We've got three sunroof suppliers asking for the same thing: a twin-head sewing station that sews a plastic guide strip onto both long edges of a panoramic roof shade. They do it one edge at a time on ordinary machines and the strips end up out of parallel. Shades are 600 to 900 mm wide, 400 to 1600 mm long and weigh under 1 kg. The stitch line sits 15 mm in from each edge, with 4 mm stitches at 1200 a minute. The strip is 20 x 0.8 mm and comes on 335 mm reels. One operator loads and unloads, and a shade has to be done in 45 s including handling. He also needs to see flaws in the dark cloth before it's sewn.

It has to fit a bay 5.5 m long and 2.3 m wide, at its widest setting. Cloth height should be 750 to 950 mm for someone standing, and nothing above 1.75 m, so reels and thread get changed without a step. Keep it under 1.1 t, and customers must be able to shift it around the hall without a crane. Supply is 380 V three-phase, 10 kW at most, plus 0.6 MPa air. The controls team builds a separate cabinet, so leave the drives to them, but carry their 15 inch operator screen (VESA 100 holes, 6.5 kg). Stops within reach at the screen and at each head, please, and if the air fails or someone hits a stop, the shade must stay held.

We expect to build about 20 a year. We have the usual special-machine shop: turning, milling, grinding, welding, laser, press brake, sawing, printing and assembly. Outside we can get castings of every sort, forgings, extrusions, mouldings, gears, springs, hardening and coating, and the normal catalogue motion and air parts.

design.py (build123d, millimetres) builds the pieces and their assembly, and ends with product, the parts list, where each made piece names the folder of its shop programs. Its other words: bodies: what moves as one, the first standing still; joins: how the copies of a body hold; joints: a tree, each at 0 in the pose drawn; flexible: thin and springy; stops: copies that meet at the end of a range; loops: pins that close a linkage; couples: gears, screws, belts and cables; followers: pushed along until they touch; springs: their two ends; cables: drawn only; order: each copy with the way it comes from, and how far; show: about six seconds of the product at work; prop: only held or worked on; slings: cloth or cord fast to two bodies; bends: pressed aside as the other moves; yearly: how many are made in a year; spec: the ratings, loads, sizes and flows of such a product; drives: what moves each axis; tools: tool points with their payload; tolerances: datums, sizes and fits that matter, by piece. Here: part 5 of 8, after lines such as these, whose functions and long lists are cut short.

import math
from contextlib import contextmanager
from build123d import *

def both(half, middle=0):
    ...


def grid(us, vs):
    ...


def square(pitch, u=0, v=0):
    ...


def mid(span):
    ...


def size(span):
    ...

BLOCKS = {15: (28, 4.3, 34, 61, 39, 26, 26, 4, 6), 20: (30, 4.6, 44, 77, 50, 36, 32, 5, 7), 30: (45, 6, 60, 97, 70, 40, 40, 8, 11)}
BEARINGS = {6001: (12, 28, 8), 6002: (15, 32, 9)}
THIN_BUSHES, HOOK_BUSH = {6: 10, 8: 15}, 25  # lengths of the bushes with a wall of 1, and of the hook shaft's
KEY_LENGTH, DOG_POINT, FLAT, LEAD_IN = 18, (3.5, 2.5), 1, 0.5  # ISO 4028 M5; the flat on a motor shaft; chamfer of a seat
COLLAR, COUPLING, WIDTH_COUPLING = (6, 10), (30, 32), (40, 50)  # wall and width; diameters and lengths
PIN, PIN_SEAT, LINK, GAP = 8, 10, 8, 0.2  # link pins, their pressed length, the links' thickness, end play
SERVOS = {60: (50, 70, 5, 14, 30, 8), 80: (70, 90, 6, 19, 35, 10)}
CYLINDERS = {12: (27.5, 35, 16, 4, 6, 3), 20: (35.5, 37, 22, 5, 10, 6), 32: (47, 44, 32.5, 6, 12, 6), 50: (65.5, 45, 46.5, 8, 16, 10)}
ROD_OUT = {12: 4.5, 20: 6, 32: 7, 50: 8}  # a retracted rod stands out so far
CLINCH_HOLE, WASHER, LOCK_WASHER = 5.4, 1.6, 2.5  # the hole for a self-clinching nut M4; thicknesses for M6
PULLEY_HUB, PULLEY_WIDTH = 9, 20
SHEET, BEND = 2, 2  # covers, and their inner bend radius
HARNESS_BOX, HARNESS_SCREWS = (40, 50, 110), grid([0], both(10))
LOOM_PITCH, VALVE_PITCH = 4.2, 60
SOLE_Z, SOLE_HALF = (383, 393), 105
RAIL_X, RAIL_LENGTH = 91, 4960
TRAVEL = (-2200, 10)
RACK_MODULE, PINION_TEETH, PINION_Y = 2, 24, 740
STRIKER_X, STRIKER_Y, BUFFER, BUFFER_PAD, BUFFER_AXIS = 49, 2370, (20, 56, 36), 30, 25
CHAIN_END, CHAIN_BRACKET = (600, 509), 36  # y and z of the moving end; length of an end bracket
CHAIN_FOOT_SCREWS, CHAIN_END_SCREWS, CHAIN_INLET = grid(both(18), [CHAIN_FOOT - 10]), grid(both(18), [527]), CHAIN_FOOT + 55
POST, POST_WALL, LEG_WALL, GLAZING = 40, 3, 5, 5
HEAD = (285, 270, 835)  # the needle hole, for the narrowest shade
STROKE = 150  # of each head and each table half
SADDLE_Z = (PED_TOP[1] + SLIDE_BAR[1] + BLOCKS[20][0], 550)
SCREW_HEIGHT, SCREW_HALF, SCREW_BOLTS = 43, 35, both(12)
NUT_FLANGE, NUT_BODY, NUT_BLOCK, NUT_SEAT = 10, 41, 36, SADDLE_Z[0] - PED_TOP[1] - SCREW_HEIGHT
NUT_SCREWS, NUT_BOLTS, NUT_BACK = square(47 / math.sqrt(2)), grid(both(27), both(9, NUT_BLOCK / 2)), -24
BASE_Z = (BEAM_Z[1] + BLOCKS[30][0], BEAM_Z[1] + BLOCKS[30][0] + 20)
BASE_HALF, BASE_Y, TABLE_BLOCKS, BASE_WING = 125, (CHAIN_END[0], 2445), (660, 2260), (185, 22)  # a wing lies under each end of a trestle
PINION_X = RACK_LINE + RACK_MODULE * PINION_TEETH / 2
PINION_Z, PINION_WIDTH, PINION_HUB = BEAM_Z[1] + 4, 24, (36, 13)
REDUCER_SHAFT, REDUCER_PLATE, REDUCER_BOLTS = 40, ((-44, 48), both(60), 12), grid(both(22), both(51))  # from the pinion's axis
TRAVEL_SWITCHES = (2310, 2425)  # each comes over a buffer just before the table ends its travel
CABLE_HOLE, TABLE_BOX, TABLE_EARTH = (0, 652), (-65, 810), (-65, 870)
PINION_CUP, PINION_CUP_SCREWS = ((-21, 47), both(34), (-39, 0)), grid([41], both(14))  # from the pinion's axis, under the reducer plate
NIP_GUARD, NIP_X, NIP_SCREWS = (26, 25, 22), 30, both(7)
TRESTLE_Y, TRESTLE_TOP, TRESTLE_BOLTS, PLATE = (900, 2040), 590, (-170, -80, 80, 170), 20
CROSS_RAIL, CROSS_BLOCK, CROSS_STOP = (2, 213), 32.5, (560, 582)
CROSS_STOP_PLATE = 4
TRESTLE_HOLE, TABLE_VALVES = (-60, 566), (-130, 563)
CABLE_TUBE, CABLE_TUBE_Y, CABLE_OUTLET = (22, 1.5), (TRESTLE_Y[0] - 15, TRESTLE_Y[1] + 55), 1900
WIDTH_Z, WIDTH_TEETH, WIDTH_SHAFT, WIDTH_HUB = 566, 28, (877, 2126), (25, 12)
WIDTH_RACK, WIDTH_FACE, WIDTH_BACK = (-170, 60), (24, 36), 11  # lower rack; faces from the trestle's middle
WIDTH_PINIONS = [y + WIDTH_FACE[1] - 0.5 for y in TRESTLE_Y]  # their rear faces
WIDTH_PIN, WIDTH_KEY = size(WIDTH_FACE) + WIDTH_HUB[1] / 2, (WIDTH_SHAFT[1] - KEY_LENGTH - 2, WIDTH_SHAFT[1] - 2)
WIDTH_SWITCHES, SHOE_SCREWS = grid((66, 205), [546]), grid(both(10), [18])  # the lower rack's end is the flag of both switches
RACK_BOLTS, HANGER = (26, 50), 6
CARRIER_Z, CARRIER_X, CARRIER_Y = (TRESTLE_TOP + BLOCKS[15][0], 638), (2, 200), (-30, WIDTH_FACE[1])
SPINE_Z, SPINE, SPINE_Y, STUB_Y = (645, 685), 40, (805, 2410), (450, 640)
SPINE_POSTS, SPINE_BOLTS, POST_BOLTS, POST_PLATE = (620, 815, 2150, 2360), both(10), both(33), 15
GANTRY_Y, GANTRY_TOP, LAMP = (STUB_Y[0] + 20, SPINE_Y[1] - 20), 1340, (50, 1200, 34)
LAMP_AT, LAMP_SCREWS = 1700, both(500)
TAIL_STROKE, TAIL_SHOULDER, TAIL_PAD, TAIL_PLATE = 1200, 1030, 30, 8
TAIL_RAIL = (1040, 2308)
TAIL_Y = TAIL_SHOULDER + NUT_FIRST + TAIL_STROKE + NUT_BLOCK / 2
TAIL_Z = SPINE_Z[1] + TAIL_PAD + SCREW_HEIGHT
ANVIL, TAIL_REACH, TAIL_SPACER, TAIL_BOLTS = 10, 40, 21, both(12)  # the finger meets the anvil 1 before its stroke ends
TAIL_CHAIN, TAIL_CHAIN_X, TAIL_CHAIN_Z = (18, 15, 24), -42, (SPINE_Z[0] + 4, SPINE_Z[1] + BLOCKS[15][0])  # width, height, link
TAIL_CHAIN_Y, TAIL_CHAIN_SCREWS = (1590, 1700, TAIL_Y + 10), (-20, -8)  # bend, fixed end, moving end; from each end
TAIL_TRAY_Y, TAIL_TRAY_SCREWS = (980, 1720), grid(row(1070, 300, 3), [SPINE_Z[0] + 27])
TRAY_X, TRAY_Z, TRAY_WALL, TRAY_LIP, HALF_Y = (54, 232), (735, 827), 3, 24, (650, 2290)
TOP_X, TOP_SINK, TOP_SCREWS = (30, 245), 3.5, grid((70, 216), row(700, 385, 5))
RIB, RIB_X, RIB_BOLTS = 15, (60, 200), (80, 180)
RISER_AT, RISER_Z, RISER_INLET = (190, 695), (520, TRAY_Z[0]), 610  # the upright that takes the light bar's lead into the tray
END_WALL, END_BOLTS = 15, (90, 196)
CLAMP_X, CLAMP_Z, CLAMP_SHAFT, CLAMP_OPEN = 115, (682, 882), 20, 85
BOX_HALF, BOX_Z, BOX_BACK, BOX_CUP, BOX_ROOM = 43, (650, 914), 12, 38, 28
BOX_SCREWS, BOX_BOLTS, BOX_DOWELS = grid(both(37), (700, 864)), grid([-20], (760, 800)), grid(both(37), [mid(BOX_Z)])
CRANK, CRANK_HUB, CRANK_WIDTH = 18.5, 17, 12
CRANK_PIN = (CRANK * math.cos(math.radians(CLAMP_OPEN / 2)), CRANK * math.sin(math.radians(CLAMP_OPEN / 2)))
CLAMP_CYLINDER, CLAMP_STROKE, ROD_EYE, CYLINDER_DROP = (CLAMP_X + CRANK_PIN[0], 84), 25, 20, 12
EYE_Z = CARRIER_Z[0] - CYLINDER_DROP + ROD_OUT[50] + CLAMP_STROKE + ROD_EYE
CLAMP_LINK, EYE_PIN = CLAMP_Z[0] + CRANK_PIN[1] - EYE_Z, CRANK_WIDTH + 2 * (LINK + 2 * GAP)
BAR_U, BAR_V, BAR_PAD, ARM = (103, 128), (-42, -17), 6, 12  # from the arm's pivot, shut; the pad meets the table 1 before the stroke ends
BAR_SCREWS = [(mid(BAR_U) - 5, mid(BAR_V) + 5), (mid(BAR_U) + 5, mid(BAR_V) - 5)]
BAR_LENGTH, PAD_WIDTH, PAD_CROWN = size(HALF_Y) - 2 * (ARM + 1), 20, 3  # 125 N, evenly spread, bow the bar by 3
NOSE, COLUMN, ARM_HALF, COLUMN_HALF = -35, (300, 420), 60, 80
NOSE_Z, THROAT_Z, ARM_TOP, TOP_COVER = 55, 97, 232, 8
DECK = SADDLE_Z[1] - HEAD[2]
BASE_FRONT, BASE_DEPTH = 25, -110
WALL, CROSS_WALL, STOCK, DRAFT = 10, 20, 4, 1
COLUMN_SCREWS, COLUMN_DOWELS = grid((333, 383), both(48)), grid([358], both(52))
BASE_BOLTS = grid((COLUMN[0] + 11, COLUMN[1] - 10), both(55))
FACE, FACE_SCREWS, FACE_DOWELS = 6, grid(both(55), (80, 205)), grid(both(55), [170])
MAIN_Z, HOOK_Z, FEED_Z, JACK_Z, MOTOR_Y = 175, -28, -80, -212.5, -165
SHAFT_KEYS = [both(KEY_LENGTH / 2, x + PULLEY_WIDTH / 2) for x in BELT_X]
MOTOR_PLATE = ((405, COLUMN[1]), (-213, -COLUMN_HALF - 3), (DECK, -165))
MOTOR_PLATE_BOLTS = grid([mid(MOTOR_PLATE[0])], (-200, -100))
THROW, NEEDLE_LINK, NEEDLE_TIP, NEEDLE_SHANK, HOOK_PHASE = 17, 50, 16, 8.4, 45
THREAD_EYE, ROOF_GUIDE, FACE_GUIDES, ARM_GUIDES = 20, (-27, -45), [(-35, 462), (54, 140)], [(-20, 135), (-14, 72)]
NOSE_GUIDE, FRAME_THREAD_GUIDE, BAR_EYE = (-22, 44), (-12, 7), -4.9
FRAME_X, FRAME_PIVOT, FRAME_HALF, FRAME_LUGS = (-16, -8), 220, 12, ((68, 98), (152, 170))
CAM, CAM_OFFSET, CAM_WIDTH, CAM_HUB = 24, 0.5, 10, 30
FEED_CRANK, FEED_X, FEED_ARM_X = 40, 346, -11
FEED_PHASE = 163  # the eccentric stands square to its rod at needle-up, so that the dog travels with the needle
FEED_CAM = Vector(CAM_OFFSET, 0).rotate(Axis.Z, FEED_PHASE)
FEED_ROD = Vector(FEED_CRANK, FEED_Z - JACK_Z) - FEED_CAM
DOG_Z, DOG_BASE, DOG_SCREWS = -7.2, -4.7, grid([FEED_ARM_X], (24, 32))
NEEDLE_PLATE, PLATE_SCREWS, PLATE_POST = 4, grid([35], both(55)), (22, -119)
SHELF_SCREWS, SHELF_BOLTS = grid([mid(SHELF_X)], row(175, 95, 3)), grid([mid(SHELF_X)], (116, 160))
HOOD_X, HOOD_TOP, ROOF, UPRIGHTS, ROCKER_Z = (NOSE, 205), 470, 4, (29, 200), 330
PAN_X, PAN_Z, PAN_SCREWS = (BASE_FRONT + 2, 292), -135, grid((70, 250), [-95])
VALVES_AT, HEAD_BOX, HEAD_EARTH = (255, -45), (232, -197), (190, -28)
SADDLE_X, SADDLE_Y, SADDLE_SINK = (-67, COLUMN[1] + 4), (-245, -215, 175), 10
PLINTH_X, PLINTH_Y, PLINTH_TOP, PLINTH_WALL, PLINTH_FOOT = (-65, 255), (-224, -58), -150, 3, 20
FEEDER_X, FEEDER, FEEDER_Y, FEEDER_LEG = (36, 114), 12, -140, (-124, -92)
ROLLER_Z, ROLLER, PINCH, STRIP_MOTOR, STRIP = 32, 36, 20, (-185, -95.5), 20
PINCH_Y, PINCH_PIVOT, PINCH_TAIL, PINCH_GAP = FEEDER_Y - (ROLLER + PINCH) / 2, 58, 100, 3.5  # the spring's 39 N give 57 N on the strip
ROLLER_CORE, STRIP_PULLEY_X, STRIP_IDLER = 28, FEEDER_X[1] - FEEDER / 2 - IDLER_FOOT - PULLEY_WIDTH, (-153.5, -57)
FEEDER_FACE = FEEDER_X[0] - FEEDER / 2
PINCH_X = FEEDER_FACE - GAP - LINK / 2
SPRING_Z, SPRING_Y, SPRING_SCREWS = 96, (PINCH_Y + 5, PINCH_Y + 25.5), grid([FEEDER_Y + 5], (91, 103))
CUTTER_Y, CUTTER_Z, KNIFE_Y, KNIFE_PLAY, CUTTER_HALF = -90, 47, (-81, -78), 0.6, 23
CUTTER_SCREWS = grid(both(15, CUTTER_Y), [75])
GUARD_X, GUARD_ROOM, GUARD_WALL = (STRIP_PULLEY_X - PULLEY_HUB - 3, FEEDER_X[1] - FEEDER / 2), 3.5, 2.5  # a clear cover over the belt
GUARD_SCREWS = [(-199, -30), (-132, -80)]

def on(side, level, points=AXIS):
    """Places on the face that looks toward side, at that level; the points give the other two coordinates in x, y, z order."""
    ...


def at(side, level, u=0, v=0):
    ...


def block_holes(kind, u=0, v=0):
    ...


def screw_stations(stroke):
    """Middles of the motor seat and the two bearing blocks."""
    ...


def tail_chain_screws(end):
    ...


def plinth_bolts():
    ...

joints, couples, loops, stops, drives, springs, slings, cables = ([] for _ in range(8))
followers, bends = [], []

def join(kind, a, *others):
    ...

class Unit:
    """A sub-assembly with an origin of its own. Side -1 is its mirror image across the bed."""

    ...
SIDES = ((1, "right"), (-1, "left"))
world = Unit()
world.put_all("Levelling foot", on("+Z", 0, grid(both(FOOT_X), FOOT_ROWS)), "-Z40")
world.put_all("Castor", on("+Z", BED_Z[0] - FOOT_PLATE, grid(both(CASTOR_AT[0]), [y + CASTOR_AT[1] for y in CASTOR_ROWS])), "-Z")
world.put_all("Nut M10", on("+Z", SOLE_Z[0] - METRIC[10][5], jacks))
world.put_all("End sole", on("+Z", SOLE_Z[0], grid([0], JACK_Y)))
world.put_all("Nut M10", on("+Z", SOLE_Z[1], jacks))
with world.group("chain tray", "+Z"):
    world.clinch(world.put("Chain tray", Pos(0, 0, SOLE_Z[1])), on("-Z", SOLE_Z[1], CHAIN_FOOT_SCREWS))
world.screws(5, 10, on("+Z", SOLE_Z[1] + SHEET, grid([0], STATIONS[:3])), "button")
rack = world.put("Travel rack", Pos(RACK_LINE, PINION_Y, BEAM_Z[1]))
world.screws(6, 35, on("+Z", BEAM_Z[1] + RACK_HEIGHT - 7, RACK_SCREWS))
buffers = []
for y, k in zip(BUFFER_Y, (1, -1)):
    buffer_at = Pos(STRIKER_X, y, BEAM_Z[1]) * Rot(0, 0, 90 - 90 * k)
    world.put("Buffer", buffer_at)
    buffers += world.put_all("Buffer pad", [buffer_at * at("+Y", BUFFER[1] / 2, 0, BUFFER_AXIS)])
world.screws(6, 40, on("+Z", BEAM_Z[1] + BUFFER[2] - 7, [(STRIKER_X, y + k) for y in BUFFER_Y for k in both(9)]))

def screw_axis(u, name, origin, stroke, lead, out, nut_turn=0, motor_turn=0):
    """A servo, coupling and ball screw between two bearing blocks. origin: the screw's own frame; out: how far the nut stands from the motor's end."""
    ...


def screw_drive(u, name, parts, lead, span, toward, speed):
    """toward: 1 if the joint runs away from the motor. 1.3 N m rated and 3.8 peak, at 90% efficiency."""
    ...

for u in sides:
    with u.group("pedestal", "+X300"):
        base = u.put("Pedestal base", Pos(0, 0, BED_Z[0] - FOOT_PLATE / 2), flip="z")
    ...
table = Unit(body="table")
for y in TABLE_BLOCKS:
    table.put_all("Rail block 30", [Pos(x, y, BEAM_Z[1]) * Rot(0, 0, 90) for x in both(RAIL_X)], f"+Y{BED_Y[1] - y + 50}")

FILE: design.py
with table.group("table base", "+Z200"):
    table.put("Table base", Pos(0, 0, BASE_Z[0]))
    striker = table.put("Striker", Pos(STRIKER_X, STRIKER_Y, BASE_Z[0]), "-Z")
    table.screws(6, 30, on("+Z", BASE_Z[1], grid([STRIKER_X], both(10, STRIKER_Y))))
    table.put_all("Home switch", on("+Z", BASE_Z[0] + 32, grid([STRIKER_X], TRAVEL_SWITCHES)), "+Z45")
    trestles = table.put_all("Trestle", [Pos(0, y, 0) for y in TRESTLE_Y])
    table.screws(6, 30, on("-Z", BASE_Z[0], grid(TRESTLE_BOLTS, TRESTLE_Y)))
    cable_tube = table.put("Cable tube", Pos(TRESTLE_HOLE[0], 0, TRESTLE_HOLE[1]), "+Y1250")
    join("glue", cable_tube, *trestles)
    for way, y in zip(("-Y", "+Y"), CABLE_TUBE_Y):
        join("press", table.put("Conduit bush", at(way, y, *TRESTLE_HOLE), way + "10"), cable_tube)
    front_face, width_at = TRESTLE_Y[0] - PLATE / 2, lambda y, turn: at("+Y", y, 0, WIDTH_Z) * Rot(0, 0, turn)
    for y, trestle in zip(TRESTLE_Y, trestles):
        table.bearing(6002, width_at(y - PLATE / 2, 0), "-Y20", trestle, "width pinions")
    table.put("Spacer 15x12.5", width_at(front_face + BEARINGS[6002][2], 0), "+Y20", body="width pinions")
    width_pinions = table.put_all("Width pinion", [at("-Y", y, 0, WIDTH_Z) * Rot(0, 0, 90) for y in WIDTH_PINIONS], "+Z", body="width pinions")
    with table.group("width shaft", "+Y1300"):
        width_shaft = table.put("Width shaft", width_at(0, 90), body="width pinions")
        table.keys(width_at(0, 90), [WIDTH_KEY], "width pinions")
    for y, width_pinion in zip(WIDTH_PINIONS, width_pinions):
        join("press", table.put("Pinion pin", Pos(0, y - WIDTH_PIN, WIDTH_Z), "+Z30", body="width pinions"), width_pinion, width_shaft)
    table.put("Spacer 15x1", width_at(front_face - 1, 0), "-Y20", body="width pinions")
    table.collar(15, width_at(front_face - 1 - COLLAR[1], -90), "-Y20", "width pinions")
    for y, turn in grid(TRESTLE_Y, (0, 180)):
        shoe_at = Pos(0, y + PLATE / 2, WIDTH_Z) * Rot(0, turn, 0)
        table.put("Rack shoe", shoe_at, "+X60" if turn else "+Z30")
        table.screws(4, 30, [shoe_at * p for p in on("-Y", -PLATE, SHOE_SCREWS)])
    table.put_all("Width switch", on("-Y", TRESTLE_Y[1] - PLATE / 2, WIDTH_SWITCHES), "-Y40")
    table.put_all("Nip guard", [Pos(x, y + PLATE / 2, WIDTH_Z) for x, y in grid(both(NIP_X), TRESTLE_Y)])
    for y in TRESTLE_Y:
        table.screws(4, 30, on("-Y", y - PLATE / 2, [(x + k, WIDTH_Z) for x in both(NIP_X) for k in NIP_SCREWS]))
    coupling_at = width_at(WIDTH_SHAFT[1] + 1 - WIDTH_COUPLING[1] / 2, -90)
    table.put("Width coupling", coupling_at, "+Y30", body="width pinions")
    table.put("Spine post", Pos(0, SPINE_POSTS[2], 0), "+Y30", then=["+Z150"])
    width_motor = table.servo("Width gearmotor", 60, at("-Y", SPINE_POSTS[2] + POST_PLATE / 2, 0, WIDTH_Z) * Rot(0, 0, 180), "width pinions", 20, "+Y60", 270, -90)
    table.couple_shafts(coupling_at, 15, "width pinions", WIDTH_COUPLING)
    table.put_all("Spine post", [Pos(0, y, 0) for y in SPINE_POSTS if y != SPINE_POSTS[2]])
    table.screws(6, 30, on("-Z", BASE_Z[0], grid(POST_BOLTS, SPINE_POSTS)))
    stop_pins = table.put_all("Stop pin", on("+Z", TRESTLE_TOP - 6, grid([0], TRESTLE_Y)))
    for stop_pin, trestle in zip(stop_pins, trestles):
        join("press", stop_pin, trestle)
    table.put("Valve island", Pos(TABLE_VALVES[0], TRESTLE_Y[1] - PLATE / 2, TABLE_VALVES[1]))
    table.screws(4, 16, on("-Y", TRESTLE_Y[1] - PLATE / 2 - 8, grid(both(VALVE_PITCH / 2, TABLE_VALVES[0]), [TABLE_VALVES[1]])))
    table.put("Harness box", Pos(*TABLE_BOX, BASE_Z[1]))
    table.screws(4, 30, on("-Z", BASE_Z[0], [(TABLE_BOX[0] + x, TABLE_BOX[1] + y) for x, y in HARNESS_SCREWS]))
    reducer_at = Pos(PINION_X, PINION_Y, BASE_Z[0])
    table.put("Reducer plate", reducer_at, "-Z30")
    table.screws(8, 30, [reducer_at * p for p in on("+Z", size(BASE_Z), REDUCER_BOLTS)])
    motor_at = reducer_at * at("-Z", 0) * Rot(0, 0, -90)
    with table.group("travel drive", "+Z80"):
        travel_motor = table.motor("Travel gearmotor", motor_at, "travel pinion")
        pinion = table.hub("Travel pinion", Pos(PINION_X, PINION_Y, PINION_Z) * Rot(0, 0, 90), "-Z60", "travel pinion", SERVOS[80][3], PINION_WIDTH + PINION_HUB[1] / 2)
    table.flange(80, motor_at, 20)
    cup_at = reducer_at * Pos(0, 0, -REDUCER_PLATE[2])
    table.put("Pinion guard", cup_at, "-Z60")
    table.screws(5, 50, [cup_at * p for p in on("-Z", PINION_CUP[2][0], PINION_CUP_SCREWS)])
    table_earth = table.earth(at("+Z", BASE_Z[1], *TABLE_EARTH) * Rot(0, 0, -90))
table.screws(8, 30, on("+Z", BASE_Z[1], [p for x, y in grid(both(RAIL_X), TABLE_BLOCKS) for p in block_holes(30, x, y)]))
table.joint("table", "slide", "frame", (0, mid(TABLE_BLOCKS), BASE_Z[0]), "+Y", TRAVEL)
table.joint("travel pinion", "hinge", "table", (PINION_X, PINION_Y, PINION_Z), "+Z")
table.couple("travel pinion", "table", (pinion, rack), ratio=math.degrees(2 / (RACK_MODULE * PINION_TEETH)), unit=True)
for value, buffer in zip(TRAVEL, buffers):
    table.stop("table", value, striker, buffer)
table.drive("table", travel_motor, 900, 2700, 500)
chain = table.put("Drag chain", way="threaded")
world.screws(4, 10, on("+Z", SOLE_Z[1] + SHEET + 5, CHAIN_FOOT_SCREWS), "button")
table.screws(4, 12, on("-Y", CHAIN_END[0] - 4, CHAIN_END_SCREWS))
slings.append([chain, "frame", "table"])  # it rolls in its tray and never comes taut

# Table halves, each with its cloth clamp
halves = [Unit(side=s, hand=hand, body="half") for s, hand in SIDES]
HEADS_OUT = {f"{hand} head": STROKE for _, hand in SIDES}  # the heads lead on the way out, and follow on the way in
table.joint("width pinions", "hinge", "table", (0, TRESTLE_Y[0], WIDTH_Z), "+Y", after=HEADS_OUT)
width_racks, pads = {}, {}
for u in halves:
    for y in TRESTLE_Y:
        rack_at = Plane((0, y + mid(WIDTH_FACE) - (u.side < 0), WIDTH_Z - u.side * WIDTH_TEETH / 2), x_dir=(u.side, 0, 0), z_dir=(0, -1, 0)).location
        width_racks[u.hand] = table.put("Width rack", rack_at, "+Y14", body=u.name("half"), then=[(300 * u.side, 0, 0)])
for u in halves:
    low, width_rack, width_pinion = u.side > 0, width_racks[u.hand], width_pinions[1]
    rack_z = WIDTH_Z - u.side * WIDTH_TEETH / 2
    for y, piece in zip(TRESTLE_Y, ("Front carrier", "Rear carrier")):
        u.body = "table"
        u.rail("Cross rail", 15, size(CROSS_RAIL), Pos(mid(CROSS_RAIL), y, TRESTLE_TOP), 16)
        carriage = u.put("Rail block 15", Pos(CROSS_BLOCK, y, TRESTLE_TOP), "+X220", body="half")
        cross_stop = u.put("Cross stop", Pos(CROSS_RAIL[1], y, 0), "+X")
        u.screws(4, 10, on("+X", CROSS_RAIL[1] + CROSS_STOP_PLATE, grid([y], CROSS_STOP)), "sunk")
        u.body = "half"
        face = y + WIDTH_FACE[1]
        with u.group(piece.lower(), "+Z60"):
            u.put(piece, Pos(0, y, mid(CARRIER_Z)), flip="z")
            rib = u.put("Rib", Pos(0, y - 21, 0))
            u.screws(6, 30, on("-Z", CARRIER_Z[0], grid(RIB_BOLTS, [y - 21])))
            u.bush(CLAMP_SHAFT, at("+Y", y - 21 + RIB / 2, CLAMP_X, CLAMP_Z[0]), rib)
            if y == TRESTLE_Y[0]:
                cylinder_at = Pos(CLAMP_CYLINDER[0], y + CLAMP_CYLINDER[1], CARRIER_Z[0] - CYLINDER_DROP) * Rot(0, 0, 90)
                u.put_all("Cylinder spacer", [cylinder_at * p for p in on("+Z", 0, square(CYLINDERS[50][2]))], "-Z20")
                cylinder = u.cylinder(50, CLAMP_STROKE, cylinder_at, "clamp", "-Z60", CLAMP_STROKE)
                u.screws(8, 45, [cylinder_at * p for p in on("+Z", CYLINDER_DROP + size(CARRIER_Z), square(CYLINDERS[50][2]))])
                u.put("Rod eye", Pos(CLAMP_CYLINDER[0], y + CLAMP_CYLINDER[1], EYE_Z - ROD_EYE), "+Z20", body="clamp")
        u.screws(4, 25, on("+Z", CARRIER_Z[1], block_holes(15, CROSS_BLOCK, y)))
        table.put("Low hanger" if low else "High hanger", Pos(0 if low else -sum(RACK_BOLTS), face, 0), "+Y20", body=u.name("half"))
        u.screws(5, 16, on("+Y", face + HANGER, grid(RACK_BOLTS, [mid(CARRIER_Z)])))
        u.screws(4, 16, on("+Y", face + HANGER, grid(RACK_BOLTS, [rack_z - u.side * 6.5])), travel=130 * (y == TRESTLE_Y[0]))
    u.joint("half", "slide", "table", (CROSS_BLOCK, mid(TRESTLE_Y), CARRIER_Z[0]), "+X", (0, STROKE), after=HEADS_OUT)
    u.stop("half", 0, carriage, stop_pins[1])
    u.stop("half", STROKE, carriage, cross_stop)
    if low:
        table.couple("width pinions", "right half", (width_pinion, width_rack), ratio=-math.degrees(2 / WIDTH_TEETH), unit=True)
        u.drive("half", width_motor, 850, 2500, 30)
    else:
        table.couple("left half", "width pinions", (width_rack, width_pinion), ratio=-math.radians(WIDTH_TEETH / 2), unit=True)

    # the cylinder rocks the long shaft; the link in each box passes that to an arm
    def rocker(y, z, angle=CLAMP_OPEN / 2):
        return at("-Y", y, CLAMP_X, z) * Rot(0, 0, angle)

    def pinned(place, body, *parts):
        join("press", u.put("Cross pin", place * Rot(-90, 0, 0), Plane(place).y_dir * 36, body=body), *parts)

    lever_y = TRESTLE_Y[0] + CLAMP_CYLINDER[1]
    pin_x, pin_z = CLAMP_X + CRANK_PIN[0], [z + CRANK_PIN[1] for z in CLAMP_Z]
    lever = u.put("Clamp crank", rocker(lever_y, CLAMP_Z[0]), flip="z", body="clamp shaft")
    long_shaft = table.put("Clamp shaft", Plane(u.point((CLAMP_X, mid(HALF_Y), CLAMP_Z[0])), x_dir=u.way((*CRANK_PIN[:1], 0, CRANK_PIN[1])), z_dir=(0, 1, 0)).location,
                           "+Y1700", body=u.name("clamp shaft"))
    pinned(rocker(lever_y, CLAMP_Z[0]), "clamp shaft", lever, long_shaft)
    for way, y in zip(("-Y30", "+Y30"), both(CRANK_WIDTH / 2 + GAP + LINK / 2, lever_y)):
        u.put("Cylinder link", at("-Y", y, pin_x, EYE_Z) * Rot(0, 0, 90), way, "z", "clamp link")
    eye_pins = grid([pin_x], (EYE_Z, pin_z[0]))
    u.put_all("Eye pin", on("+Y", lever_y, eye_pins), "+Y45", body="clamp link")
    for piece, gap in (("Washer", 0), ("Stop nut", WASHER)):
        u.put_all(piece, on("-Y", lever_y - EYE_PIN / 2 - gap, eye_pins), "-Y12", body="clamp link")
    u.joint("clamp", "slide", "half", (CLAMP_CYLINDER[0], lever_y, CARRIER_Z[0]), "+Z", (-CLAMP_STROKE, 0))
    u.joint("clamp link", "hinge", "clamp", (pin_x, lever_y, EYE_Z), "+Y")
    u.joint("clamp shaft", "hinge", "half", (CLAMP_X, mid(HALF_Y), CLAMP_Z[0]), "+Y")
    u.joint("clamp arms", "hinge", "half", (CLAMP_X, mid(HALF_Y), CLAMP_Z[1]), "+Y")
    u.loop("clamp link", "clamp shaft", (pin_x, lever_y, pin_z[0]), "+Y")
    for value in (-CLAMP_STROKE, 0):
        u.stop("clamp", value, *cylinder)
    u.drive("clamp", cylinder, 1060, 1180, 100)  # it shuts on the pull stroke: 125 N on the cloth, and 29 N of the bar's weight
    with u.group("light tray", "+Z"):
        tray = u.put("Light tray", flip="own")
        u.clinch(tray, on("-Z", TRAY_Z[1] - TRAY_WALL, TOP_SCREWS))
        with u.group("tray riser", "-Z20"):
            upright_tube = u.put("Tray riser", Pos(*RISER_AT, 0), flip="x")
            join("weld", upright_tube, u.put("Post plug", Pos(*RISER_AT, RISER_Z[1]), "+Z20"))
            join("press", u.put("Cable bush 12", at("+Y", RISER_AT[1] + SPINE / 2, RISER_AT[0], RISER_INLET), "+Y20"), upright_tube)
        u.screws(8, 16, on("+Z", TRAY_Z[0] + TRAY_WALL, [RISER_AT]))
    u.screws(6, 12, on("+Z", TRAY_Z[0] + TRAY_WALL, grid((RIB_BOLTS[0] + 10, RIB_BOLTS[1]), [y - 21 for y in TRESTLE_Y])))
    join("glue", u.put("Light bar", Pos(mid(TRAY_X) - 10, mid(HALF_Y), TRAY_Z[0] + TRAY_WALL)), tray)
    for y, k, out, end in zip(HALF_Y, (-1, 1), ("-Y", "+Y"), ("front", "rear")):
        u.put("Tray end", Pos(0, y - k * END_WALL / 2, 0), out + "30")
        u.screws(6, 12, on("-Z", TRAY_Z[0], grid(END_BOLTS, [y - k * END_WALL / 2])))
        box_at = Pos(CLAMP_X, y, 0) * Rot(0, 0, 90 + 90 * k)
        with u.group(f"{end} box back", out + "70"):
            back = u.put("Box back", box_at, flip="x")
            for z in CLAMP_Z:
                u.bush(CLAMP_SHAFT, at(out, y + k * BOX_BACK, CLAMP_X, z), back)
            join("press", back, *u.put_all("Box dowel", on(out, y + k * (BOX_BACK - 8), [(CLAMP_X + x, z) for x, z in BOX_DOWELS]), out + "10"))
        u.screws(6, 25, on(out, y + k * BOX_BACK, [(CLAMP_X + j * x, z) for x, z in BOX_BOLTS for j in (-1, 1)]), "sunk")
        stub = u.put("Arm shaft", rocker(y, CLAMP_Z[1]) * Rot(90 + 90 * k, 0, 0), out, body="clamp arms")
        crank_y = y + k * (BOX_BACK + GAP + CRANK_WIDTH / 2)
        cranks = []
        for z, body, carried_by in zip(CLAMP_Z, ("clamp shaft", "clamp arms"), (long_shaft, stub)):
            cranks.append(u.put("Clamp crank", rocker(crank_y, z), out + "50", body=body))
            pinned(rocker(crank_y, z), body, cranks[-1], carried_by)
        link_y = crank_y + k * (CRANK_WIDTH / 2 + GAP + LINK / 2)
        u.put("Box link", at("-Y", link_y, pin_x, pin_z[0]) * Rot(0, 0, 90), out + "40", "z", f"{end} box link")
        for z, body, crank in zip(pin_z, ("clamp shaft", "clamp arms"), cranks):
            u.pin(at(out, crank_y + k * CRANK_WIDTH / 2, pin_x, z), crank, body)
        u.joint(f"{end} box link", "hinge", "clamp shaft", (pin_x, link_y, pin_z[0]), "+Y")
        u.loop(f"{end} box link", "clamp arms", (pin_x, link_y, pin_z[1]), "+Y")
        with u.group(f"{end} box cup", out + "50"):
            cup = u.put("Box cup", box_at * Pos(0, -BOX_BACK, 0), flip="x")
            for z in CLAMP_Z:
                u.bush(CLAMP_SHAFT, at(out, y + k * (BOX_BACK + BOX_CUP), CLAMP_X, z), cup)
        u.screws(5, 45, on(out, y + k * (BOX_BACK + BOX_CUP), [(CLAMP_X + x, z) for x, z in BOX_SCREWS]), "button")
        arm_y = y - k * (1 + ARM / 2)
        arm = u.put("Clamp arm", rocker(arm_y, CLAMP_Z[1], CLAMP_OPEN), (0, -30 * k, 0), "z", "clamp arms")
        pinned(rocker(arm_y, CLAMP_Z[1]), "clamp arms", arm, stub)
    bar_at = rocker(mid(HALF_Y), CLAMP_Z[1], CLAMP_OPEN)
    bar, pads[u.hand] = u.put("Clamp bar", bar_at, flip="z", body="clamp arms"), u.put("Clamp pad", bar_at, "+X30", "z", "clamp arms")
    join("glue", bar, pads[u.hand])
    for way, k in (("+Z", 1), ("-Z", -1)):
        u.screws(5, 20, [bar_at * p for p in on(way, k * (BAR_LENGTH / 2 + ARM), BAR_SCREWS)], body="clamp arms")

# Spine with the length clamp, and the lamp gantry
tail_bolts = grid(SCREW_BOLTS, [TAIL_SHOULDER + z for z in screw_stations(TAIL_STROKE)])
with table.group("spine", "+Z300"):
    table.put("Spine", Pos(0, 0, SPINE_Z[0]))
    with table.group("tail tray", "-X30"):
        table.clinch(table.put("Tail tray"), on("-Z", SPINE_Z[0], tail_chain_screws(TAIL_CHAIN_Y[1])))
    table.screws(4, 10, on("-X", -SPINE / 2 - SHEET, TAIL_TRAY_SCREWS), "button")
    table.rail("Tail rail", 15, size(TAIL_RAIL), Pos(0, mid(TAIL_RAIL), SPINE_Z[1]) * Rot(0, 0, 90), 16)
    table.put("Rail block 15", Pos(0, TAIL_Y, SPINE_Z[1]) * Rot(0, 0, 90), "+Y", body="length")
    plate_z = SPINE_Z[1] + BLOCKS[15][0]
    table.put("Tail plate", Pos(0, TAIL_Y, plate_z), body="length")
    table.screws(4, 12, on("+Z", plate_z + TAIL_PLATE, block_holes(15, 0, TAIL_Y)), "sunk", "length")
    table.put_all("Screw pad", on("+Z", SPINE_Z[1], [(0, y) for _, y in tail_bolts[:3]]))
    with table.group("length screw", "+Z"):
        parts = screw_axis(table, "length", Plane((0, TAIL_SHOULDER, TAIL_Z), x_dir=(-1, 0, 0), z_dir=(0, 1, 0)).location, TAIL_STROKE, 20, TAIL_STROKE, 180, -90)
    table.screws(6, 80, on("-Z", SPINE_Z[0], tail_bolts))
    table.screws(6, 16, on("-Z", plate_z, [(x, TAIL_Y + y - NUT_BLOCK / 2) for x, y in NUT_BOLTS]), body="length")
    slings.append([table.put("Tail chain", Pos(TAIL_CHAIN_X, 0, 0), "threaded"), "table", "length"])  # it rolls in its tray
    table.screws(4, 8, on("+Z", TAIL_CHAIN_Z[0] + 1, tail_chain_screws(TAIL_CHAIN_Y[1])), "button")
    table.screws(4, 10, on("-Z", TAIL_CHAIN_Z[1] - 3, tail_chain_screws(TAIL_CHAIN_Y[2])), "button", "length")
table.screws(6, 50, on("+Z", SPINE_Z[1], grid(SPINE_BOLTS, SPINE_POSTS[1::2])))
table.joint("length", "slide", "table", (0, TAIL_Y, plate_z), "+Y", (-TAIL_STROKE, 0))
screw_drive(table, "length", parts, 20, (-TAIL_STROKE, 0), 1, 200)
tail = Unit((0, TAIL_Y, HEAD[2]), body="length")
tail.put("Tail post", Pos(0, 0, TAIL_Z - NUT_BACK - HEAD[2]))
tail.screws(5, 20, on("+Z", TAIL_Z - NUT_BACK - HEAD[2] + 10, grid(both(NUT_BOLTS[-1][0]), [0])))
tail.put("Tail anvil", Pos(0, 0, -ANVIL))
tail.put("Tail fence")
with tail.group("tail cylinder", "+Z"):
    tail.put("Tail bridge", Pos(0, 0, TAIL_SPACER))
    cylinder = tail.cylinder(20, 10, at("-Z", TAIL_SPACER + 4, 0, -TAIL_REACH) * Rot(0, 0, -90), "tail finger", "+Z20")
    tail.screws(5, 12, on("-Z", TAIL_SPACER, square(CYLINDERS[20][2], 0, -TAIL_REACH)), "button")
    tail.put("Tail finger", at("-Z", TAIL_SPACER + 4 - ROD_OUT[20], 0, -TAIL_REACH), "-Z20", body="tail finger")
tail.screws(5, 45, on("+Z", TAIL_SPACER + 4, grid(TAIL_BOLTS, [0])))


def air_slide(u, name, cylinder, point, way, stroke, newtons):
    u.joint(name, "slide", u.body, point, way, (0, stroke))
    for value in (0, stroke):
        u.stop(name, value, *cylinder)
    u.drive(name, cylinder, newtons, newtons, 200)


air_slide(tail, "tail finger", cylinder, (0, -TAIL_REACH, TAIL_SPACER), "-Z", 10, 185)
for u in halves:
    top = table.put("Diffuser", Pos(u.side * mid(TOP_X), mid(HALF_Y), TRAY_Z[1]) * Rot(0, 0, 90 - 90 * u.side), "+Z2", body=u.name("half"), then=[(260 * u.side, 0, 0)])
    u.screws(4, 10, on("+Z", HEAD[2] - TOP_SINK, TOP_SCREWS), "button")
    bends.append([pads[u.hand], top])  # the table presses the pad's crown flat, and the bar bows behind it
stub = table.put("Gantry stub", Pos(0, 0, mid(SPINE_Z)))
table.screws(6, 12, on("+Z", SPINE_Z[0] + POST_WALL, grid(SPINE_BOLTS, SPINE_POSTS[:1])), travel=60)
for y, end in zip(GANTRY_Y, ("front", "rear")):
    with table.group(f"{end} gantry post", "+Z"):
        post = table.put("Gantry post", Pos(0, y, SPINE_Z[1]))
        for way, z in (("-Z", SPINE_Z[1]), ("+Z", GANTRY_TOP - SPINE)):
            join("weld", post, table.put("Post plug", at(way, z, 0, y), way + "20"))
table.screws(8, 16, on("-Z", SPINE_Z[1] - POST_WALL, [(0, GANTRY_Y[0])]), travel=60)
table.screws(8, 55, on("-Z", SPINE_Z[0], [(0, GANTRY_Y[1])]))
gantry = table.put("Gantry beam", Pos(0, 0, GANTRY_TOP - SPINE / 2))
table.screws(8, 16, on("+Z", GANTRY_TOP - SPINE + POST_WALL, grid([0], GANTRY_Y)), travel=60)
table.put("Gantry lamp", Pos(0, LAMP_AT, GANTRY_TOP - SPINE), "-Z")
table.screws(5, 12, on("+Z", GANTRY_TOP - SPINE + POST_WALL, [(0, LAMP_AT + y) for y in LAMP_SCREWS]), travel=60)
for carried_by, way, y, z in ((stub, "-Y", STUB_Y[0], mid(SPINE_Z)), (gantry, "-Y", GANTRY_Y[0] - SPINE / 2, GANTRY_TOP - SPINE / 2), (gantry, "+Y", GANTRY_Y[1] + SPINE / 2, GANTRY_TOP - SPINE / 2)):
    join("press", table.put("Tube plug", at(way, y, 0, z), way + "20"), carried_by)


def along_x(x, y=0, z=0, turn=0):
    """z along the head's shafts, x toward the back, turned by so many degrees toward the top."""
    return at("+X", x, y, z) * Rot(0, 0, turn)


# in the order of the thread, each turned so that its eye faces the way the thread runs; the last is on the needle frame
thread_guides = on("+Z", HOOD_TOP, [ROOF_GUIDE]) + on("-X", NOSE - FACE, FACE_GUIDES) + on("+Y", ARM_HALF, ARM_GUIDES)
thread_guides += on("-Z", NOSE_Z, [NOSE_GUIDE]) + on("-Z", FRAME_LUGS[0][0], [FRAME_THREAD_GUIDE])
thread_guides = [place * Rot(0, 0, turn) for place, turn in zip(thread_guides, (0, 90, 135, -25, 90, 90, 45))]
# keyseats and spots of the jack, main and hook shafts, in degrees from the back toward the top
JACK_TURN, MAIN_TURN, HOOK_TURN = FEED_PHASE + 90, -90, 0

def lower_head(u):
    """The base with its three shafts, on the saddle."""
    base = u.put("Head base", flip="own")
    for place in (at("-X", BASE_FRONT, 0, FEED_Z), at("+X", COLUMN[1], 0, FEED_Z)):
        u.bush(10, place, base)
    u.bush("15x22x25", at("-X", BASE_FRONT, 0, HOOK_Z), base, way=30)
    u.bush(15, at("-X", COLUMN[0], 0, JACK_Z), base)
    for z, body in ((HOOK_Z, "hook"), (JACK_Z, "jack shaft")):
        u.bearing(6002, along_x(COLUMN[1] - BEARINGS[6002][2], 0, z), "+X15", base, body)
    join("press", base, *u.put_all("Dowel", on("+Z", -11, COLUMN_DOWELS), "+Z15"))
    collar_at = along_x(BASE_FRONT + HOOK_BUSH + 0.01, 0, HOOK_Z, -90)  # set with a feeler, for the hook's end play
    u.put("Collar 15", collar_at, "-Z110", body="hook")
    with u.group("hook shaft", "+X420"):
        u.put("Hook shaft", along_x(0, 0, HOOK_Z, HOOK_TURN), body="hook")
        u.keys(along_x(0, 0, HOOK_Z, HOOK_TURN), SHAFT_KEYS[1:2], "hook")
    u.lock(collar_at, 15, COLLAR[1] / 2, "hook")
    crank_at, cam_at = along_x(FEED_X - PIN_SEAT / 2, 0, FEED_Z), along_x(FEED_X - 1, 0, JACK_Z, FEED_PHASE)
    with u.group("feed linkage", "-Z230"):
        crank = u.put("Feed crank", crank_at, flip="z", body="feed shaft")
        u.put("Feed rod", along_x(FEED_X + GAP + LINK / 2, FEED_CAM.X, JACK_Z + FEED_CAM.Y, math.degrees(math.atan2(FEED_ROD.Y, FEED_ROD.X))), "+X", body="feed rod")
        u.pin(at("+X", FEED_X, FEED_CRANK, FEED_Z), crank, "feed shaft")
        u.put("Feed eccentric", cam_at, "+X", body="jack shaft")
    feed_at, jack_at = along_x(0, 0, FEED_Z, -90), along_x(0, 0, JACK_Z, JACK_TURN)
    u.put("Feed shaft", feed_at, "+X460", body="feed shaft")
    u.dog(feed_at, 10, FEED_X - PIN_SEAT / 2, "feed shaft")
    collar_at = along_x(COLUMN[0] + CROSS_WALL + GAP, 0, JACK_Z, -90)
    u.put("Collar 15", collar_at, "-Z100", body="jack shaft")
    u.put("Jack shaft", jack_at, "+X150", body="jack shaft")
    u.lock(collar_at, 15, COLLAR[1] / 2, "jack shaft")
    u.dog(jack_at, 15, FEED_X + CAM_WIDTH + 6, "jack shaft")
    u.collar(15, at("-X", COLUMN[0] - 1.3, 0, JACK_Z), "-X20", "jack shaft")
    u.keys(jack_at, SHAFT_KEYS, "jack shaft")
    for place, way in ((along_x(COLUMN[1] + GAP, 0, FEED_Z), "+X20"), (at("-X", BASE_FRONT - GAP, 0, FEED_Z), "-X50")):
        u.collar(10, place, way, "feed shaft")
    hook_at = along_x(0, 0, HOOK_Z, HOOK_PHASE)
    u.step((u.copy("Hook", hook_at, "own", "hook"), u.copy("Bobbin case", Pos(0, 0, HOOK_Z), "own")), "-X30")
    u.lock(hook_at, 10, 20.4, "hook")
    u.put("Feed arm", Pos(FEED_ARM_X, 0, FEED_Z), "-X30", "x", "feed shaft")
    u.dog(feed_at, 10, FEED_ARM_X, "feed shaft")
    u.put("Feed dog", flip="own", body="feed shaft")
    u.screws(3, 8, on("+Z", DOG_BASE, DOG_SCREWS), "sunk", "feed shaft")
    with u.group("oil pan", "-Z40"):
        join("glue", u.put("Oil pan"), u.put("Drip mat", Pos(mid(PAN_X), 0, PAN_Z + SHEET)))
    for way, k in (("-Y", -1), ("+Y", 1)):
        u.screws(4, 10, on(way, k * (COLUMN_HALF + SHEET), PAN_SCREWS), "button")
    u.put("Saddle", Pos(0, 0, DECK - size(SADDLE_Z) / 2), "-Z", "own")
    u.put("Motor plate", Pos(mid(MOTOR_PLATE[0]), 0, 0), flip="x")
    u.screws(8, 30, on("-Z", DECK - size(SADDLE_Z) + SADDLE_SINK, BASE_BOLTS + MOTOR_PLATE_BOLTS))
    u.put("Shelf bracket", Pos(SHELF_BOLTS[0][0], 0, 0), flip="x")
    u.screws(6, 40, on("-Z", DECK - size(SADDLE_Z), SHELF_BOLTS))
    u.joint("jack shaft", "hinge", "head", (COLUMN[1], 0, JACK_Z), "+X")
    u.joint("hook", "hinge", "head", (BASE_FRONT, 0, HOOK_Z), "+X")
    u.joint("feed shaft", "hinge", "head", (BASE_FRONT, 0, FEED_Z), "+X")
    u.joint("feed rod", "hinge", "jack shaft", (FEED_X + 4, FEED_CAM.X, JACK_Z + FEED_CAM.Y), "+X")
    u.loop("feed rod", "feed shaft", (FEED_X + 4, FEED_CRANK, FEED_Z), "+X")


def feeder(u):
    """Servo, belt and rollers on the plinth, with the strip knife."""
    u.put("Plinth", flip="own")
    inner = u.put("Inner feeder plate", Pos(FEEDER_X[0], 0, 0), flip="own")
    outer = u.put("Outer feeder plate", Pos(FEEDER_X[1], 0, 0), flip="own")
    u.put("Plate post", Pos(*PLATE_POST, 0))
    u.screws(6, 14, on("-Z", PLINTH_TOP - PLINTH_WALL, plinth_bolts()))
    outside = FEEDER_X[1] + FEEDER / 2
    u.bearing(6001, along_x(outside - BEARINGS[6001][2], FEEDER_Y, ROLLER_Z), "+X15", outer, "strip feed")
    belt_face, motor_at, roller_at = STRIP_PULLEY_X + PULLEY_WIDTH, at("-X", outside, *STRIP_MOTOR), along_x(0, FEEDER_Y, ROLLER_Z, 90)
    with u.group("strip motor", "+X40"):
        motor = u.motor("Servo 200 W", motor_at, "strip motor")
        small = u.hub("Pulley 16 bore 14", at("-X", belt_face, *STRIP_MOTOR), "-X30", "strip motor", SERVOS[60][3] - 2 * FLAT, -PULLEY_HUB / 2)
    u.flange(60, motor_at, 20)
    idler = u.idler("strip idler", at("-X", belt_face, *STRIP_IDLER) * Rot(0, 0, -90), 25, 160)
    large = u.put("Pulley 48 bore 12", roller_at * Pos(0, 0, STRIP_PULLEY_X), body="strip feed")
    belt = u.put("Strip belt", Pos(belt_face - PULLEY_WIDTH / 2, 0, 0), "wound", "x")  # before the shaft, which it encircles
    u.put("Belt guard", way="-X32", flip="own", then=["-Y150"])
    u.screws(4, 40, on("-X", GUARD_X[0], GUARD_SCREWS))
    u.put("Spacer 12x40", roller_at * Pos(0, 0, FEEDER_FACE + BEARINGS[6001][2]), "-X60", body="strip feed")
    u.bearing(6001, along_x(FEEDER_FACE, FEEDER_Y, ROLLER_Z), "-X15", inner, "strip feed")
    with u.group("feed roller", "-X140"):
        u.put("Roller shaft", roller_at, body="strip feed")
        core = u.put("Feed roller", roller_at, "-X45", body="strip feed")
        roller = u.put("Roller tyre", roller_at * Pos(0, 0, -STRIP / 2 - 1), "-X30", body="strip feed")
        join("glue", roller, core)
        u.dog(roller_at, 12, STRIP / 2 + 6, "strip feed")
    u.dog(roller_at, 12, STRIP_PULLEY_X - PULLEY_HUB / 2, "strip feed")
    u.collar(12, roller_at * Pos(0, 0, outside + GAP), "+X20", "strip feed")
    stop = u.put("Spring block", way="-X30", flip="own")
    u.screws(4, 20, on("+X", FEEDER_FACE + FEEDER, SPRING_SCREWS))
    spring = u.put("Pinch spring", at("+Y", SPRING_Y[0], PINCH_X, SPRING_Z), "-Y30")
    with u.group("pinch arm", "-Y30"):
        arm = u.put("Pinch arm", Pos(PINCH_X, PINCH_Y, 0), flip="x", body="pinch arm")
        pinch = u.put("Pinch roller", along_x(0, PINCH_Y, ROLLER_Z), "-X", body="pinch roller")
        join("press", u.put("Pinch pin", at("-X", PINCH_X - LINK / 2, PINCH_Y, ROLLER_Z), "-X50", body="pinch arm"), arm)
    u.pin(at("-X", FEEDER_FACE, PINCH_Y, PINCH_PIVOT), inner, "head")
    u.put("Cutter bracket", Pos(0, CUTTER_Y, 0), "-X")
    u.screws(5, 12, on("-X", FEEDER_FACE - 3, CUTTER_SCREWS), "button")
    cylinder = u.cylinder(20, 10, at("-Z", CUTTER_Z, 0, CUTTER_Y) * Rot(0, 0, 90), "strip knife", "+Z20")
    u.screws(5, 12, on("-Z", CUTTER_Z - 3, square(CYLINDERS[20][2], 0, CUTTER_Y)), "button")
    u.put("Strip knife", way="-Z20", flip="x", body="strip knife")
    u.screws(6, 16, on("-Z", CUTTER_Z - ROD_OUT[20] - 7, [(0, CUTTER_Y)]), body="strip knife")
    air_slide(u, "strip knife", cylinder, (0, CUTTER_Y, CUTTER_Z), "-Z", 10, 185)
    u.put("Harness box", Pos(*HEAD_BOX, PLINTH_TOP))
    u.screws(4, 12, on("-Z", PLINTH_TOP - PLINTH_WALL, [(HEAD_BOX[0] + x, HEAD_BOX[1] + y) for x, y in HARNESS_SCREWS]))
    u.joint("strip feed", "hinge", "head", (FEEDER_X[0], FEEDER_Y, ROLLER_Z), "+X")
    u.joint("strip motor", "hinge", "head", (outside, *STRIP_MOTOR), "+X")
    u.couple("strip motor", "strip feed", (small, large), belt=belt)
    u.couple("strip idler", "strip feed", (idler, large), belt=belt)
    u.drive("strip feed", motor, 1.8, 5.4, 1000)
    opening = round(math.degrees(math.asin(PINCH_GAP / (PINCH_TAIL - PINCH_PIVOT))), 1)
    u.joint("pinch arm", "hinge", "head", (PINCH_X, PINCH_Y, PINCH_PIVOT), "-X", (0, opening))
    u.joint("pinch roller", "hinge", "pinch arm", (0, PINCH_Y, ROLLER_Z), "+X")
    u.couple("pinch roller", "strip feed", (pinch, roller), friction=True)
    u.stop("pinch arm", 0, pinch, roller)
    u.stop("pinch arm", opening, arm, stop)
    springs.append({"copy": spring, "from": [u.name("pinch arm"), u.point((PINCH_X, SPRING_Y[0], SPRING_Z))], "to": [u.name("head"), u.point((PINCH_X, SPRING_Y[1], SPRING_Z))]})
